# 2 inch sanitary butterfly valve, hand operated

**Who needs it, and why**
- Small breweries, dairies and food plants shut off and throttle product lines by hand, often with wet gloves.
- They want a valve that clamps into standard pipework, cleans in the line and can't drift from its setting.

**Must fit**
- Pipe ferrules to ISO 2852, 2 inch: 64 mm across, 2.85 mm rim, 20° back taper, 47.5 mm bore, gasket groove 1.6 mm deep on a 56.5 mm circle.
- Pipe 50.8 mm outside. The customer's clamps reach 50 mm from the pipe's axis; the handle must clear them.
- At most 80 mm between ferrule faces.

**Use**
- Beer, milk and water, flowing either way, at up to 10 bar and from -10 to 95 °C.
- A quarter turn from open to shut. It must lock by itself at open, half and shut.
- Releasing the lock takes a deliberate 10 to 45 N.
- Turning takes at most 130 N of hand force, at any pressure and temperature in the range.
- At least 25 mm for fingers between grip and pipe. The handle reaches no more than 150 mm from the axis it turns on.

**Flow and hygiene**
- Open, at least 60% of the pipe's area stays free.
- Wetted metal Ra 0.8 µm or finer, with no threads or fixings in the product.
- Food-grade wetted materials.

**Service**
- The seal is changed on a bench with ordinary hand tools.
- The valve hangs in the pipe without its own support: at most 1.7 kg.

**Business**
- 6,000 a year.
- Factory cost at most €45.

# The design

## What the brief loads

At 10 bar, a disc that fills the pipe carries about 1.9 kN (1 MPa × π/4 × 49² mm²). A stem through its middle gets no turning moment from that pressure when shut, so hand torque is mostly seal friction. I allow 13 N m at 20 °C and 10 bar, an estimate to be tested.

The 130 N limit then asks for a lever of at least 100 mm. I put the grip's centre at 120 mm: 13 / 0.12 = 108 N.

## Getting a disc into a pipe without a joint in the product

| Question | Chosen | Weighed against | Why the other loses |
|---|---|---|---|
| Disc and stem | One piece, in a body split at the stem's axis | Separate stem pushed through a one-piece body | Needs a pin or screw in the product |
| Body shape | Flange, shoulder and thin neck | 94 mm across all along | Leaves the clamps no room, and the two halves alone would weigh about 2.6 kg |
| Disc | 6 mm plate with local bosses | 16 mm thick throughout | Leaves 58% of the area; the brief wants 60% |
| Holding the setting | Spring nose in a hole | Seal friction alone | At perhaps 4 N m with a loose, cold seat, a 33 N knock at the knob moves it |
| Lock's fixed part | Sleeve with legs over the flanges | Toothed plate screwed to one flange | Its fixings make the two halves unlike, or leave idle holes in one |

The cost aim decides that both body halves are the same part: one die set and one set of fixtures make 12,000 a year. Plain holes with screws and nuts keep them alike, with no thread to cut in the forgings.

## The body, 72 mm between faces

Each half is 36 mm long. Between the screws and the ferrule's rim there are 17 mm for the clamp's jaws on the heads' side, and 13 mm on the nuts' side. The neck is 53 mm outside, so its wall is 2.75 mm. Hoop stress there is 1 × 47.5 / (2 × 2.75) = 9 MPa.

Four M6 screws sit on an 81 mm circle. If pressure reaches the whole 61 mm seat pocket, it pulls with 2.9 kN, or 0.73 kN a screw. The flanges meet metal to metal, so the seat's squeeze doesn't depend on how hard the screws are tightened.

## One ring that seals three places

A silicone ring seals the disc, the body joint and both stems, so there are no O-rings.

- **Body joint:** the ring is 21.2 mm over its faces, in a space of 20 mm. Each land squeezes it by 0.6 mm. Lips lie with play in ring grooves and anchor it.
- **Disc:** the rim is 49 mm across, against a bore of 48 mm as moulded. Clamping closes that bore to about the pipe's 47.5 mm, perhaps 0.3 mm past it.
- **Stems:** 11 mm holes grip 11.8 mm stems, and each boss presses 0.9 mm into a flat pad. R12 blends join pads and bore, so no crease crosses the sealing line.

## Disc and stems

The plate has a full round rim. Its bosses are 16 mm across because the rim, cut off at the boss faces, is 15.7 mm wide there: it runs into the boss with no gap. About 70% of the pipe's area stays free.

Each stem takes 0.94 kN. The middle of the bush is 11 mm from the boss face, so bending there is 940 × 11 / 161 mm³ = 64 MPa. That suits annealed 304. Torque governs the drive square: 13 N m gives up to 13,000 / 192 mm³ = 68 MPa in shear, but the 25 N m of the tightest hot seat gives 130 MPa, past yield at about 118 MPa. The change of fit below must cure this too. Acetal bushes keep steel off steel, at about 12 MPa.

## A handle that locks when let go

The lever is a rod through a hub on the stem's square. A spring pushes its 6 mm nose through the hub into one of three holes in the fixed sleeve, at 0, 45 and 90°. The nose enters the wall by 3 mm, and the knob pulls out by 4 mm. Locked, 13 N m puts 1,080 N on the nose at the sleeve's 12 mm bore radius: 38 MPa in shear.

The sleeve's 4 mm legs straddle both flanges and pass that torque to the body. Its notch stops the rod at open and shut, and the rod in the notch keeps the sleeve on. A dog-point screw in a hole of the square keeps the hub on by shape.

The rod stands 69 mm from the pipe's axis. That clears the clamps by 14 mm and leaves 28 mm between knob and pipe.

The spring has 3 active coils of 1.2 mm wire, 13 mm outside. With G = 70 GPa its rate is 70,000 × 1.2⁴ / (8 × 11.8³ × 3) = 3.7 N/mm. Compressed 5 mm at rest and 9 mm at full pull, it gives 18 to 33 N.

## Materials and processes at 6,000 a year

| Piece | Material | Process | What it asks of the shape |
|---|---|---|---|
| Body half | Stainless 304 | Forged, annealed, turned, milled, drilled, polished | Draft and stock on the blank; the neck is turned, as dies can't form it |
| Disc | Stainless 304 | Investment cast, annealed, turned, milled, drilled, ground, polished | Blended sections; stock on stems, rim and flats |
| Seat | Silicone | Moulded, with two core pins | Parting at an end face, away from the sealing bore |
| Stem bush | Acetal | Injection moulded | Even 1 mm wall |
| Sleeve | Stainless 304 | Turned from tube, milled, drilled, polished | Notch open to the end |
| Hub | Stainless 304 | Turned, broached, milled, tapped, polished | Undercut behind the socket for chips |
| Pull rod | Stainless 304 | Turned, slot sawn, polished | Undercut at the thread's end |
| Spring | Stainless 301 | Coiled | Clear of solid at full pull |
| Knob | Phenolic | Moulded round its insert | Ribs along the mould's opening |
| Knob insert | Brass | Turned, tapped, knurled | Closed inner end |

Cost decides the forging too. A 94 mm bar 36 mm long weighs 2.0 kg, and the finished half about 0.5 kg. Bought parts are M6 × 30 socket screws, M6 nuts and an M5 × 8 dog-point set screw.

## Putting it together

1. Feed the greased drive stem through the seat, stretch the seat over the pivot, and add the bushes.
2. Lay this unit in one half, close the other over it, and tighten the screws crosswise.
3. Put spring and rod into the hub. Hold the rod by the slot in its nose and screw on the knob.
4. Pull the knob and slide the sleeve over the hub.
5. Push the handle onto the square, and drive the set screw through the sleeve's access hole.

## Check against the brief

| Target | Verdict |
|---|---|
| ISO 2852 ends, 47.5 mm bore | Met |
| Face to face, 80 mm | Met: 72 mm |
| Clear of clamps at 50 mm | Met: rod at 64 mm, knob at 53 mm; the sleeve sits between the clamps, within 16 mm of the mid-plane |
| Finger room, 25 mm | Met: 28 mm |
| Handle reach, 150 mm | Met: 135 mm, and 139 mm when pulled |
| Quarter turn; locks at open, half and shut | Met at open and shut once the hand eases, with up to about 3° of play each way; not shown at half, where a binding rod can pass the hole |
| Release force, 10 to 45 N | 18 to 33 N from the spring; friction on a side-loaded nose is still to be worked out |
| Hand force, 130 N | **Missed when hot.** 108 N at 20 °C; perhaps 21 N m, or 175 N, at 95 °C and 10 bar, and 25 N m, or 208 N, with the tightest seat |
| Tight at 10 bar, both ways, -10 to 95 °C | To be tested |
| Free area, 60% | Met: about 70% |
| Ra 0.8 µm, no fixings in the product | Called up for the bore, gasket groove and disc's rim; the other wetted metal is polished too, but needs the same call-up, and its finish is to be tested on first samples. No fixings are wetted |
| Food-grade materials | Met by specification: 304 and food-grade silicone; the stem's grease must be food grade too |
| Cleans in the line | To be tested, also for the silicone in customers' hot cleaning agents |
| Seal change with hand tools | Met: one set screw, four screws and nuts |
| Mass, 1.7 kg | Met: about 1.5 kg |
| Cost, €45 | Not costed; alike halves, forged blanks and standard screws serve it, but quotes must settle it before release |

The heavy turning when hot is the price of sealing when cold. Clamped, the seat may close until the disc is 1.8 mm oversize, and a loose seat needs that bite at -10 °C. The longest lever the brief allows would still need about 156 N. So before release the fit of disc and seat must change, until tests show that even the tightest seat turns with 130 × 0.12 = 15.6 N m at 95 °C and 10 bar, and that the loosest still holds 10 bar at -10 °C. The model still has the present fit, without this change.

Two more points stay open. Between the holes, only seal friction holds the disc, so a setting there can drift: the buyer has yet to say whether three settings are enough, or the sleeve needs more and smaller holes, with a thinner nose, as 6.5 mm holes between these three would run into them. And under full hand force the rod binds in its short guide, so the nose drops in only when the hand eases: the guide must grow longer, until the nose finds the half hole by itself.

design.py (build123d, millimetres) builds the pieces and their assembly, and ends with product, the parts list, where each made piece names the folder of its shop programs. Its other words: bodies: what moves as one, the first standing still; joins: how the copies of a body hold; joints: a tree, each at 0 in the pose drawn; after: joints that move first; holds_by: the pair that keeps a setting, or hand, or load; stops: copies that meet at the end of a range; springs: their two ends; order: each copy with the way it comes from, and how far; show: about six seconds of the product at work; yearly: how many are made in a year; spec: the ratings, loads, sizes and flows of such a product; turn: leaves its place by turning; aside: pushed off its place meanwhile; tolerances: datums, sizes and fits that matter, by piece.

FILE: design.py
"""Sanitary butterfly valve, 2 inch, with clamp ends and a pull handle. The pipe runs along z, the stem along x."""
from math import radians, sqrt, tan

from build123d import *


# Ferrule to ISO 2852 and BS 4825-3, with the bore of 2 inch tube: mates with the pipe's ferrule, gasket and clamp
BORE, FERRULE_D, FERRULE_RIM, FERRULE_TAPER = 47.5, 64, 2.85, 20
GROOVE_CIRCLE, GROOVE_R, GASKET_DEPTH = 56.5, 2, 1.6

# Body half; heights from the joint face
HALF_LENGTH = 36
FLANGE_D, FLANGE_T, FLAT_X = 94, 10, 43.5
SHOULDER_D, SHOULDER_Z, SHOULDER_SLOPE = 69, 15, 30
NECK_D, NECK_FILLET, ROOT_FILLET, EDGE = 53, 2.5, 0.5, 0.4
BOLT_CIRCLE, BOLT_HOLE, BOLTS, BOLT_START = 81, 6.6, 4, 45
POCKET_D, POCKET_DEPTH = 61, 10  # for the seat
LIP_GROOVE_DEPTH = 3  # the groove that anchors the seat's lip
BORE_ROUND, GROOVE_ROUND = 0.5, 1  # both edges of the land that presses into the seat
CHANNEL_END, STEM_CLEAR_D = 38, 12.5  # half-round channels for the bushes and the drive stem

# Seat and bushes
SEAT_SQUEEZE, RIM_SQUEEZE, PAD_SQUEEZE = 0.6, 0.75, 0.9  # by each half's land, the disc's rim (in the clamped seat) and its bosses
SEAT_BORE = BORE + 0.5  # as moulded: clamping closes it flush with the pipe's bore
SEAT_D, SEAT_BACK = POCKET_D + 0.1, 18  # its back is snug in the pocket
LIP_PLAY, LIP_FILLET = 0.15, 0.3  # the lips lie free in their grooves, so only the lands displace rubber
PAD_X, SEAT_HOLE = 22.3, 11  # pads under the disc's bosses, and holes that grip the stems
PAD_BLEND = 12  # the pads run smoothly into the bore, so no crease crosses the rim's sealing line
BUSH_D, BUSH_BORE, BUSH_LEAD = 14, 12, 0.3
BUSH_LENGTH = CHANNEL_END - POCKET_D / 2

# Disc
DISC_R, DISC_T = BORE / 2 + RIM_SQUEEZE, 6
BOSS_D, BOSS_X, BOSS_LENGTH, BOSS_FILLET = 16, PAD_X + PAD_SQUEEZE, 12, 1.5
STEM_D, PIVOT_END, STEM_CHAMFER, STEM_FILLET = BUSH_BORE - 0.2, 39.5, 1.2, 1.2
SQUARE, SQUARE_PLAY, SQUARE_LENGTH, SQUARE_RAMP = 10, 0.08, 12, 30  # the flats run out on ramps that ease the stem through the seat
DOG_HOLE, DOG_HOLE_DEPTH = 3.7, 2  # in two opposite flats, so the handle goes on either way round

# Sleeve and hub, with a dog-point set screw ISO 4028 M5 x 8; lengths from the flat on the flanges
SLEEVE_D, SLEEVE_BORE, SLEEVE_LENGTH, SLEEVE_CHAMFER, LEG_LENGTH, LEG_PLAY = 32, 24, 34.5, 0.8, 4, 0.3
ROD_AT, NOTCH_PLAY, SWING = 25.5, 0.3, 90
LOCK_HOLE = 6.5
LOCKS = (0, SWING / 2, SWING)  # three positions: open, throttled, shut
KEY_HOLE, SET_SCREW_AT, SET_SCREW_D, SET_SCREW_PITCH, SET_SCREW_LENGTH = 6, 7, 5, 0.8, 8
DOG_D, DOG_LENGTH = 3.5, 2.5
HUB_D, HUB_GAP, HUB_END, HUB_CHAMFER = SLEEVE_BORE - 0.1, 0.5, 35, 1  # at the outer end
SOCKET_DEPTH, PILOT_D, DRILL_POINT = 12, 10.2, 140
UNDERCUT_D, UNDERCUT_WIDTH = 14.5, 3  # wider than the socket's corners: the broach's chips break off into it
GUIDE_BORE, COLLAR_BORE, SPRING_BORE, SPRING_STEP = 10, 15, 13.5, 5.5  # stepped cross bore

# Pull rod, spring and knob; heights from the stem's axis
ROD_D, KNOB_Z, PULL = GUIDE_BORE - 0.1, 120, 4  # the stroke
COLLAR_D, COLLAR_TOP, ROD_EDGE = COLLAR_BORE - 0.1, -6, 0.3
NOSE_D, NOSE_ROOT, NOSE_TIP, NOSE_CHAMFER = LOCK_HOLE - 0.5, -11, -15, 0.5
SLOT_WIDTH, SLOT_DEPTH = 1, 1.6  # in the nose, as on an ISO 4766 M6: a 1 x 5.5 screwdriver holds the rod while the knob is tightened
COLLAR_FOOT = -sqrt(SLEEVE_BORE**2 - COLLAR_D**2) / 2  # its edge rests in the sleeve's bore
SPRING_D, SPRING_WIRE, SPRING_COILS, SPRING_FREE = 13, 1.2, 3, 16.5
SPRING_LENGTH = SPRING_STEP - COLLAR_TOP
KNOB_D, KNOB_FOOT = 30, 13  # the flat foot
BAND_D, RIBS, RIB_D, RIB_LENGTH = 30.4, 60, 1.1, 3
THREAD_D, THREAD_PITCH, THREAD_LENGTH, THREAD_CHAMFER = 8, 1.25, 15, 1
RELIEF_D, RELIEF_FLOOR, RELIEF_LENGTH, RELIEF_FILLET = 6, 1.5, 3.2, 0.6  # DIN 76-B: the knob screws down to the shoulder
INSERT_D, INSERT_LENGTH, INSERT_THREAD, INSERT_HOLE, INSERT_HOLE_DEPTH = 12, 22, 17, 6.8, 19
ANCHOR_D, ANCHOR_WIDTH, ANCHOR_AT = 10.5, 2, 9
ROD_SHOULDER = KNOB_Z - KNOB_FOOT

# Body screws ISO 4762 M6 x 30 and nuts ISO 4032 M6
SCREW_D, SCREW_LENGTH, HEAD_D, HEAD_H, HEAD_KEY, NUT_AF, NUT_H = 6, 30, 10, 6, 5, 10, 5.2

ON_BASE = (Align.CENTER, Align.CENTER, Align.MIN)
HANGING = (Align.CENTER, Align.CENTER, Align.MAX)
NECK_FOOT = SHOULDER_Z + (SHOULDER_D - NECK_D) / 2 * tan(radians(SHOULDER_SLOPE))
NECK_TOP = HALF_LENGTH - FERRULE_RIM - (FERRULE_D - NECK_D) / 2 * tan(radians(FERRULE_TAPER))
SQUARE_X, SQUARE_FLAT = FLAT_X, (SQUARE - SQUARE_PLAY) / 2
RAMP_LENGTH = (STEM_D / 2 - SQUARE_FLAT) / tan(radians(SQUARE_RAMP))
SET_SCREW_X, DOG_FLOOR = FLAT_X + SET_SCREW_AT, SQUARE_FLAT - DOG_HOLE_DEPTH
NOTCH_X, NOTCH_SIDE = ROD_AT - ROD_D / 2 - NOTCH_PLAY, GUIDE_BORE / 2


def corners(sketch, *points):
    """The sketch's vertices at these points."""
    return [sketch.vertices().sort_by_distance((*p, 0))[0] for p in points]


def make_body_half():
    bore, pocket, flange, shoulder, neck, ferrule = (d / 2 for d in (BORE, POCKET_D, FLANGE_D, SHOULDER_D, NECK_D, FERRULE_D))
    rim_z = HALF_LENGTH - FERRULE_RIM
    with BuildPart() as half:
        with BuildSketch(Plane.XZ) as section:
            Polygon((pocket, 0), (flange, 0), (flange, FLANGE_T), (shoulder, FLANGE_T), (shoulder, SHOULDER_Z),
                    (neck, NECK_FOOT), (neck, NECK_TOP), (ferrule, rim_z), (ferrule, HALF_LENGTH),
                    (bore, HALF_LENGTH), (bore, POCKET_DEPTH), (pocket, POCKET_DEPTH), align=None)
            fillet(corners(section, (neck, NECK_FOOT), (neck, NECK_TOP)), NECK_FILLET)
            fillet(corners(section, (shoulder, FLANGE_T), (shoulder, SHOULDER_Z), (ferrule, rim_z), (ferrule, HALF_LENGTH),
                           (pocket, POCKET_DEPTH)), ROOT_FILLET)
            fillet(corners(section, (bore, POCKET_DEPTH)), BORE_ROUND)
            chamfer(corners(section, (pocket, 0), (flange, 0), (flange, FLANGE_T)), EDGE)
            with Locations((GROOVE_CIRCLE / 2, HALF_LENGTH + GROOVE_R - GASKET_DEPTH)):
                Circle(GROOVE_R, mode=Mode.SUBTRACT)
            with Locations((GROOVE_CIRCLE / 2, POCKET_DEPTH)):
                SlotOverall(2 * LIP_GROOVE_DEPTH, 2 * GROOVE_R, rotation=90, mode=Mode.SUBTRACT)
            fillet(corners(section, (GROOVE_CIRCLE / 2 - GROOVE_R, POCKET_DEPTH)), GROOVE_ROUND)
        revolve(axis=Axis.Z)
        # Stem channels, blind at the pivot
        with BuildSketch():
            SlotCenterToCenter(2 * CHANNEL_END, BUSH_D)
            split(bisect_by=Plane.XZ)
        revolve(axis=Axis.X, mode=Mode.SUBTRACT)
        with Locations(Plane.YZ):
            Cylinder(STEM_CLEAR_D / 2, flange, align=ON_BASE, mode=Mode.SUBTRACT)
        # Flat for the sleeve
        split(bisect_by=Plane.YZ.offset(FLAT_X), keep=Keep.BOTTOM)
        with PolarLocations(BOLT_CIRCLE / 2, BOLTS, BOLT_START):
            Hole(BOLT_HOLE / 2)
    return half.part


def make_seat():
    """As moulded: the body halves, the disc and the stems all press into it."""
    face, lip, lip_r = POCKET_DEPTH + SEAT_SQUEEZE, GROOVE_CIRCLE / 2, GROOVE_R - LIP_PLAY
    with BuildPart() as seat:
        with BuildSketch(Plane.XZ) as section:
            Polygon((0, 0), (SEAT_D / 2, 0), (SEAT_D / 2, SEAT_BACK / 2), (lip + lip_r, POCKET_DEPTH), (lip, face), (0, face), align=None)
            mirror(about=Plane.XZ)
            with Locations((lip, 0)):
                SlotOverall(2 * (POCKET_DEPTH + LIP_GROOVE_DEPTH - LIP_PLAY), 2 * lip_r, rotation=90)
            fillet(corners(section, (lip - lip_r, face), (lip - lip_r, -face)), LIP_FILLET)
        revolve(axis=Axis.Z)
        # Bore, with a flat pad at each stem
        with BuildSketch() as bore:
            Circle(SEAT_BORE / 2)
            Rectangle(2 * PAD_X, SEAT_D, mode=Mode.INTERSECT)
            fillet(bore.vertices(), PAD_BLEND)
        extrude(amount=face, both=True, mode=Mode.SUBTRACT)
        with Locations(Plane.YZ):
            Hole(SEAT_HOLE / 2)
    return seat.part


def make_bush():
    with BuildPart() as bush:
        Cylinder(BUSH_D / 2, BUSH_LENGTH, align=ON_BASE)
        Hole(BUSH_BORE / 2)
        chamfer(bush.edges().filter_by(GeomType.CIRCLE).group_by(SortBy.RADIUS)[0], BUSH_LEAD)
    return bush.part


def make_disc():
    stem, drive_end = STEM_D / 2, SQUARE_X + SQUARE_LENGTH
    with BuildPart() as disc:
        # Plate with a full round rim
        with BuildSketch(Plane.YZ):
            SlotOverall(2 * DISC_R, DISC_T, rotation=90)
            split(bisect_by=Plane.XZ)
        revolve(axis=Axis.Y)
        # Bosses with domed inner ends, faced to bear on the seat's pads
        with BuildSketch():
            with GridLocations(2 * BOSS_X, 0, 2, 1):
                SlotOverall(2 * BOSS_LENGTH, BOSS_D)
            split(bisect_by=Plane.XZ)
        revolve(axis=Axis.X)
        fillet(disc.edges(Select.NEW), BOSS_FILLET)
        Box(2 * BOSS_X, 2 * BORE, 2 * BORE, mode=Mode.INTERSECT)
        # Pivot and drive stem
        with BuildSketch() as section:
            Polygon((-PIVOT_END, 0), (-BOSS_X, 0), (-BOSS_X, stem), (-PIVOT_END, stem), align=None)
            Polygon((BOSS_X, 0), (drive_end, 0), (drive_end, stem), (BOSS_X, stem), align=None)
            chamfer(corners(section, (-PIVOT_END, stem), (drive_end, stem)), STEM_CHAMFER)
        revolve(axis=Axis.X)
        boss_faces = disc.faces().filter_by(Axis.X).sort_by(Axis.X)[1:3]
        fillet([edge for face in boss_faces for edge in face.inner_wires()[0].edges()], STEM_FILLET)
        # Drive square
        for angle in range(0, 360, 90):
            with BuildSketch(Plane.XY.rotated((angle, 0, 0))):
                Polygon((SQUARE_X - 2 * RAMP_LENGTH, 2 * stem - SQUARE_FLAT), (SQUARE_X, SQUARE_FLAT), (drive_end, SQUARE_FLAT),
                        (drive_end, 2 * stem - SQUARE_FLAT), align=None)
            extrude(amount=stem, both=True, mode=Mode.SUBTRACT)
        # Holes for the set screw's dog, which keeps the handle on
        with Locations(Location((SET_SCREW_X, 0, SQUARE_FLAT)), Location((SET_SCREW_X, 0, -SQUARE_FLAT), (180, 0, 0))):
            Cylinder(DOG_HOLE / 2, DOG_HOLE_DEPTH, align=HANGING, mode=Mode.SUBTRACT)
    return disc.part


def make_sleeve():
    with BuildPart() as sleeve:
        with BuildSketch(Plane.YZ.offset(-LEG_LENGTH)):
            Circle(SLEEVE_D / 2)
            Circle(SLEEVE_BORE / 2, mode=Mode.SUBTRACT)
        extrude(amount=LEG_LENGTH + SLEEVE_LENGTH)
        chamfer(sleeve.edges().filter_by(GeomType.CIRCLE).group_by(SortBy.RADIUS)[0], EDGE)
        chamfer(sleeve.edges().filter_by(GeomType.CIRCLE).group_by(SortBy.RADIUS)[-1], SLEEVE_CHAMFER)
        # Gap between the legs, which straddle both flanges
        Box(LEG_LENGTH, SLEEVE_D, 2 * FLANGE_T + LEG_PLAY, align=(Align.MAX, Align.CENTER, Align.CENTER), mode=Mode.SUBTRACT)
        # Notch for the rod: its two sides are the stops
        with Locations((NOTCH_X, -NOTCH_SIDE, -NOTCH_SIDE)):
            Box(SLEEVE_LENGTH, SLEEVE_D, SLEEVE_D, align=Align.MIN, mode=Mode.SUBTRACT)
        # Locking holes, each opposite the lever, and the hole for the set screw's key
        with Locations(*[Location((ROD_AT, 0, 0), (-angle, 0, 0)) for angle in LOCKS]):
            Cylinder(LOCK_HOLE / 2, SLEEVE_D, align=HANGING, mode=Mode.SUBTRACT)
        with Locations((SET_SCREW_AT, 0, 0)):
            Cylinder(KEY_HOLE / 2, SLEEVE_D, align=HANGING, mode=Mode.SUBTRACT)
    return sleeve.part


def make_hub():
    socket_end = HUB_GAP + SOCKET_DEPTH
    pilot_end = socket_end + UNDERCUT_WIDTH
    point = PILOT_D / 2 / tan(radians(DRILL_POINT / 2))
    with BuildPart() as hub:
        with BuildSketch() as section:
            Polygon((HUB_GAP, PILOT_D / 2), (pilot_end, PILOT_D / 2), (pilot_end + point, 0), (HUB_END, 0),
                    (HUB_END, HUB_D / 2), (HUB_GAP, HUB_D / 2), align=None)
            chamfer(corners(section, (HUB_END, HUB_D / 2)), HUB_CHAMFER)
            chamfer(corners(section, (HUB_GAP, HUB_D / 2), (HUB_GAP, PILOT_D / 2)), EDGE)
        revolve(axis=Axis.X)
        with Locations(Plane.YZ.offset(socket_end)):
            Cylinder(UNDERCUT_D / 2, UNDERCUT_WIDTH, align=ON_BASE, mode=Mode.SUBTRACT)
        with BuildSketch(Plane.YZ.offset(HUB_GAP)):
            Rectangle(SQUARE, SQUARE)
        extrude(amount=SOCKET_DEPTH, mode=Mode.SUBTRACT)
        # Cross bore: rod guide, spring pocket, and the collar's bore, whose floor ends the pull
        for bore, floor in ((GUIDE_BORE, HUB_D / 2 + 1), (SPRING_BORE, SPRING_STEP), (COLLAR_BORE, COLLAR_TOP + PULL)):
            with Locations((ROD_AT, 0, floor)):
                Cylinder(bore / 2, 2 * HUB_D, align=HANGING, mode=Mode.SUBTRACT)
        with Locations((SET_SCREW_AT, 0, 0)):
            Cylinder(SET_SCREW_D / 2, HUB_D, align=HANGING, mode=Mode.SUBTRACT)
    return hub.part


def make_pull_rod():
    nose, collar, rod, thread, end = NOSE_D / 2, COLLAR_D / 2, ROD_D / 2, THREAD_D / 2, ROD_SHOULDER + THREAD_LENGTH
    with BuildPart() as pull_rod:
        with BuildSketch(Plane.XZ) as section:
            Polygon((0, NOSE_TIP), (nose, NOSE_TIP), (nose, NOSE_ROOT), (collar, COLLAR_FOOT), (collar, COLLAR_TOP), (rod, COLLAR_TOP),
                    (rod, ROD_SHOULDER), (RELIEF_D / 2, ROD_SHOULDER), (RELIEF_D / 2, ROD_SHOULDER + RELIEF_FLOOR),
                    (thread, ROD_SHOULDER + RELIEF_LENGTH), (thread, end), (0, end), align=None)
            chamfer(corners(section, (nose, NOSE_TIP)), NOSE_CHAMFER)
            chamfer(corners(section, (thread, end)), THREAD_CHAMFER)
            chamfer(corners(section, (collar, COLLAR_TOP), (rod, ROD_SHOULDER)), ROD_EDGE)
            fillet(corners(section, (RELIEF_D / 2, ROD_SHOULDER)), RELIEF_FILLET)
        revolve(axis=Axis.Z)
        # Screwdriver slot, which the sleeve's locking holes leave in reach
        with Locations((0, 0, NOSE_TIP)):
            Box(COLLAR_D, SLOT_WIDTH, SLOT_DEPTH, align=ON_BASE, mode=Mode.SUBTRACT)
    return pull_rod.part


def make_spring():
    """The room that the coil takes as fitted."""
    with BuildPart() as spring:
        Cylinder(SPRING_D / 2, SPRING_LENGTH, align=ON_BASE)
        Hole(SPRING_D / 2 - SPRING_WIRE)
    return spring.part


def insert_body():
    """The insert's outside: its groove takes the pull, and its knurl the twist."""
    with BuildPart() as body:
        Cylinder(INSERT_D / 2, INSERT_LENGTH, align=ON_BASE)
        with BuildSketch(Plane.XY.offset(ANCHOR_AT)):
            Circle(INSERT_D)
            Circle(ANCHOR_D / 2, mode=Mode.SUBTRACT)
        extrude(amount=ANCHOR_WIDTH, mode=Mode.SUBTRACT)
    return body.part


def make_knob_insert():
    with BuildPart() as insert:
        add(insert_body())
        Cylinder(THREAD_D / 2, INSERT_THREAD, align=ON_BASE, mode=Mode.SUBTRACT)
        Cylinder(INSERT_HOLE / 2, INSERT_HOLE_DEPTH, align=ON_BASE, mode=Mode.SUBTRACT)
    return insert.part


def make_knob():
    with BuildPart() as knob:
        Sphere(KNOB_D / 2)
        split(bisect_by=Plane.XY.offset(-KNOB_FOOT))
        with BuildSketch(Plane.XY.offset(-RIB_LENGTH / 2)):
            Circle(BAND_D / 2)
            with PolarLocations(BAND_D / 2, RIBS):
                Circle(RIB_D / 2)
        extrude(amount=RIB_LENGTH)
        with Locations((0, 0, -KNOB_FOOT)):
            add(insert_body(), mode=Mode.SUBTRACT)
    return knob.part


def make_screw():
    with BuildPart() as screw:
        Cylinder(HEAD_D / 2, HEAD_H, align=ON_BASE)
        Cylinder(SCREW_D / 2, SCREW_LENGTH, align=HANGING)
        ends = screw.edges().filter_by(GeomType.CIRCLE).sort_by(Axis.Z)
        chamfer([ends[0], ends[-1]], 0.5)
        with BuildSketch(Plane.XY.offset(HEAD_H)):
            RegularPolygon(HEAD_KEY / 2, 6, major_radius=False)
        extrude(amount=-3.3, mode=Mode.SUBTRACT)
    return screw.part


def make_nut():
    with BuildPart() as nut:
        Cylinder(NUT_AF * 0.6, NUT_H, align=ON_BASE)
        chamfer(nut.edges().filter_by(GeomType.CIRCLE), 0.9)
        with BuildSketch():
            RegularPolygon(NUT_AF / 2, 6, major_radius=False, rotation=30)
        extrude(amount=NUT_H, mode=Mode.INTERSECT)
        Hole(SCREW_D / 2)
    return nut.part


def make_set_screw():
    with BuildPart() as screw:
        Cylinder(SET_SCREW_D / 2, SET_SCREW_LENGTH - DOG_LENGTH, align=HANGING)
        chamfer(screw.edges().sort_by(Axis.Z)[0], 0.6)
        Cylinder(DOG_D / 2, SET_SCREW_LENGTH, align=HANGING)
        with BuildSketch():
            RegularPolygon(SET_SCREW_D / 4, 6, major_radius=False)
        extrude(amount=-2.3, mode=Mode.SUBTRACT)
    return screw.part


AXIS_Z, ROD_X = HALF_LENGTH, FLAT_X + ROD_AT

if __name__ == "__main__":
    half, bush, screw, nut = make_body_half(), make_bush(), make_screw(), make_nut()
    bolts = PolarLocations(BOLT_CIRCLE / 2, BOLTS, BOLT_START).locations
    set_screw_z = AXIS_Z - DOG_FLOOR - SET_SCREW_LENGTH
    assembly = Compound(children=[
        Location((0, 0, AXIS_Z), (180, 0, 0)) * half,  # Body half-1
        Location((0, 0, AXIS_Z)) * half,  # Body half-2
        Location((0, 0, AXIS_Z)) * make_seat(),  # Seat-1
        Location((0, 0, AXIS_Z)) * make_disc(),  # Disc-1
        Location((POCKET_D / 2, 0, AXIS_Z), (0, 90, 0)) * bush,  # Stem bush-1
        Location((-POCKET_D / 2, 0, AXIS_Z), (0, -90, 0)) * bush,  # Stem bush-2
        *[Location((0, 0, AXIS_Z + FLANGE_T)) * place * screw for place in bolts],  # Body screw
        *[Location((0, 0, AXIS_Z - FLANGE_T - NUT_H)) * place * nut for place in bolts],  # Nut
        Location((FLAT_X, 0, AXIS_Z)) * make_sleeve(),  # Sleeve-1
        Location((FLAT_X, 0, AXIS_Z)) * make_hub(),  # Hub-1
        Location((SET_SCREW_X, 0, set_screw_z), (180, 0, 0)) * make_set_screw(),  # Set screw, thread lock-1
        Location((ROD_X, 0, AXIS_Z)) * make_pull_rod(),  # Pull rod-1
        Location((ROD_X, 0, AXIS_Z + COLLAR_TOP)) * make_spring(),  # Spring-1
        Location((ROD_X, 0, AXIS_Z + KNOB_Z)) * make_knob(),  # Knob-1
        Location((ROD_X, 0, AXIS_Z + ROD_SHOULDER)) * make_knob_insert(),  # Knob insert-1
    ])

SIDES = ((1, 0), (0, 1), (-1, 0), (0, -1))
STAINLESS = {"material": "stainless steel 304", "finish": "polished stainless steel"}
product = {
    "name": "Sanitary butterfly valve, 2 inch, with clamp ends and pull handle",
    "yearly": 6000,

    "pieces": {
        "Body half": {"folder": "body_half", **STAINLESS},  # forging to ASTM A182 F304, solution annealed at 1050 C and quenched
        "Disc": {"folder": "disc", **STAINLESS},  # casting to ASTM A351 CF8, solution annealed at 1050 C and quenched
        "Seat": {"folder": "seat", "material": "silicone", "finish": "#9c241c rubber"},  # food grade, 70 Shore A, post-cured
        "Stem bush": {"folder": "stem_bush", "material": "acetal (POM)", "finish": "white plastic"},
        "Sleeve": {"folder": "sleeve", **STAINLESS},  # cold-drawn tube, proof stress 400 MPa
        "Hub": {"folder": "hub", **STAINLESS},
        "Pull rod": {"folder": "pull_rod", **STAINLESS},  # bright-drawn bar, proof stress 400 MPa
        "Spring": {"folder": "spring", "material": "stainless spring steel 301", "finish": "stainless steel"},
        "Knob": {"folder": "knob", "material": "bakelite", "finish": "glossy black plastic"},
        "Knob insert": {"folder": "knob_insert", "material": "brass C360", "finish": "brass"},
        "Body screw": {"bought": f"ISO4762 M{SCREW_D}x{SCREW_LENGTH}", "material": "stainless steel 304", "finish": "stainless steel"},
        "Nut": {"bought": f"ISO4032 M{SCREW_D}", "material": "stainless steel 304", "finish": "stainless steel"},
        "Set screw, thread lock": {"bought": f"ISO4028 M{SET_SCREW_D}x{SET_SCREW_LENGTH} dog-point set screw", "material": "stainless steel 304", "finish": "stainless steel",
                                   "threads": [{"male": True, "d": SET_SCREW_D, "pitch": SET_SCREW_PITCH, "from": [0, 0, 0], "to": [0, 0, DOG_LENGTH - SET_SCREW_LENGTH]}]},
    },
    "bodies": {"body": ["Body half-1", "Body half-2", "Seat-1", "Sleeve-1"],
               "disc": ["Disc-1", "Hub-1", "Set screw, thread lock-1", "Spring-1"],
               "lever": ["Pull rod-1", "Knob-1", "Knob insert-1"]},
    # The seat is shut in between the halves, and the stems keep it from turning
    "joins": [["Knob-1", "Knob insert-1", "overmould"]],
    "joints": [
        # The rod's nose locks it at the three holes only; between them the seat's friction holds the disc
        {"name": "turn", "type": "hinge", "on": "body", "moves": "disc", "at": [0, 0, AXIS_Z], "axis": [-1, 0, 0], "range": [0, SWING],
         "after": {"pull": PULL}, "holds_by": ["Pull rod-1", "Sleeve-1"]},
        # The round rod can also spin in the hub, to no effect
        {"name": "pull", "type": "slide", "on": "disc", "moves": "lever", "at": [ROD_X, 0, AXIS_Z], "axis": [0, 0, 1], "range": [0, PULL]},
    ],
    "stops": [{"joint": "turn", "at": 0, "between": ["Pull rod-1", "Sleeve-1"]},
              {"joint": "turn", "at": SWING, "between": ["Pull rod-1", "Sleeve-1"]},
              {"joint": "pull", "at": 0, "between": ["Pull rod-1", "Sleeve-1"]},
              {"joint": "pull", "at": PULL, "between": ["Pull rod-1", "Hub-1"]}],
    "springs": [{"copy": "Spring-1", "from": ["lever", [ROD_X, 0, AXIS_Z + COLLAR_TOP]], "to": ["disc", [ROD_X, 0, AXIS_Z + SPRING_STEP]]}],
    "order": [
        {"put": ["Body half-1"]},
        {"group": "disc and seat", "steps": [
            {"put": ["Disc-1"]},
            # The greased drive stem is fed through one hole from inside, and the seat is stretched over the pivot
            {"put": ["Seat-1"], "from": [1, 0, 0], "travel": 90},
            {"put": ["Stem bush-1"], "from": [1, 0, 0], "travel": 30},
            {"put": ["Stem bush-2"], "from": [-1, 0, 0], "travel": 15}]},
        {"put": ["@disc and seat"], "from": [0, 0, 1], "travel": 40},
        {"put": ["Body half-2"], "from": [0, 0, 1], "travel": 40},
        {"put": [f"Body screw-{n + 1}" for n in range(BOLTS)], "from": [0, 0, 1], "travel": 55},
        {"put": [f"Nut-{n + 1}" for n in range(BOLTS)], "from": [0, 0, -1], "travel": 10},
        {"group": "handle", "steps": [
            {"put": ["Hub-1"]},
            {"put": ["Spring-1"], "from": [0, 0, -1], "travel": 25},
            {"put": ["Pull rod-1"], "from": [0, 0, -1], "travel": 135},
            # The knob is moulded round its insert, and screwed with thread lock onto the rod, which is held by its slot
            {"group": "knob", "steps": [{"put": ["Knob insert-1"]}, {"put": ["Knob-1"], "from": [0, 0, 1], "travel": 20}]},
            {"put": ["@knob"], "from": [0, 0, 1], "travel": 20},
            # The hub is greased, and the knob is held pulled while the sleeve goes on
            {"put": ["Sleeve-1"], "from": [-1, 0, 0], "travel": 40,
             "aside": {copy: [0, 0, PULL] for copy in ("Pull rod-1", "Knob-1", "Knob insert-1")}}]},
        {"put": ["@handle"], "from": [1, 0, 0], "travel": 25},
        {"put": ["Set screw, thread lock-1"], "from": [0, 0, -1], "travel": 15},
    ],
    "show": [{"move": {"pull": PULL}, "seconds": 0.5}, {"move": {"turn": SWING}, "seconds": 1.8}, {"move": {"pull": 0}, "seconds": 0.7},
             {"move": {"pull": PULL}, "seconds": 0.7}, {"move": {"turn": 0}, "seconds": 1.8}, {"move": {"pull": 0}, "seconds": 0.5}],
    # Curved seal faces: the disc's rim is h10 and Ra 0.8, the gasket groove Ra 0.8 and true to the bore within 0.1; the seat is to ISO 3302-1 class M1
    "tolerances": {
        "Body half": {"general": "ISO 2768-mK", "datums": [[0, BOLT_CIRCLE / 2, 0], [0, POCKET_D / 2, POCKET_DEPTH / 2]], "features": [
            {"at": [0, BORE / 2, NECK_TOP], "size": "H11", "ra": 0.8},
            {"at": [0, POCKET_D / 2, POCKET_DEPTH / 2], "size": "H9"},
            {"at": [0, BOLT_CIRCLE / 2, FLANGE_T], "place": 0.05},
            {"at": [0, BORE / 2 + 1, POCKET_DEPTH], "place": 0.05, "ra": 0.8},
            {"at": [FLAT_X, BUSH_D, FLANGE_T / 2], "place": 0.05},
            *[{"at": [side * (CHANNEL_END - 2), 0, BUSH_D / 2], "size": "H10", "position": 0.05} for side in (1, -1)]]},
        "Disc": {"general": "ISO 2768-mK", "features": [
            *[{"at": [side * (CHANNEL_END - 2), STEM_D / 2, 0], "size": "h9", "ra": 0.8} for side in (1, -1)],
            # The square's flats are ground true to the stems
            *[{"at": [SQUARE_X + 4, y * SQUARE_FLAT, z * SQUARE_FLAT], "place": 0.02} for y, z in SIDES],
            *[{"at": [SET_SCREW_X, 0, side * (DOG_FLOOR + 1)], "size": "H12", "position": 0.1} for side in (1, -1)]]},
        "Sleeve": {"general": "ISO 2768-mK", "features": [
            {"at": [NOTCH_X / 2, SLEEVE_BORE / 2, 0], "size": "H9", "ra": 0.8},
            *[{"at": [-LEG_LENGTH / 2, 0.3 * SLEEVE_D, side * (FLANGE_T + LEG_PLAY / 2)], "place": 0.05} for side in (1, -1)],
            {"at": [NOTCH_X, 0, SLEEVE_D / 2 - 1], "place": 0.05}]},
        "Hub": {"general": "ISO 2768-mK", "features": [
            {"at": [SET_SCREW_AT, HUB_D / 2, 0], "size": "h9", "ra": 0.8},
            {"at": [ROD_AT, GUIDE_BORE / 2, SPRING_STEP + 2], "size": "H8", "position": 0.05, "ra": 0.8},
            {"at": [ROD_AT, COLLAR_BORE / 2, COLLAR_TOP], "size": "H9", "position": 0.05},
            # The socket is H11 across flats, sized by the broach and tried with a square plug gauge; only its place follows the drilled pilot
            *[{"at": [2, (y - 0.6 * z) * SQUARE / 2, (z + 0.6 * y) * SQUARE / 2], "place": 0.1} for y, z in SIDES]]},
        "Pull rod": {"general": "ISO 2768-mK", "features": [
            {"at": [ROD_D / 2, 0, SPRING_STEP], "size": "h9", "ra": 0.8},
            {"at": [COLLAR_D / 2, 0, COLLAR_TOP - 2], "size": "h9", "ra": 0.8},
            {"at": [NOSE_D / 2, 0, NOSE_ROOT - 2], "size": "h11"}]},
    },
    "spec": {
        "use": "food, wet", "celsius": [-10, 95], "size": [None, FLANGE_D, None], "grams": 1500,
        "loads": [{"in": "Body half-1", "bar": 10}, {"in": "Body half-2", "bar": 10}, {"joint": "turn", "newton_metres": 13}],
        "flows": [{"of": "water", "bar": 10, "in": [0, 0, 2], "out": [0, 0, 2 * HALF_LENGTH - 2],
                   "open": {"turn": 0}, "shut": {"turn": SWING}, "bore": 18}],  # on each side of the open disc
    },
}
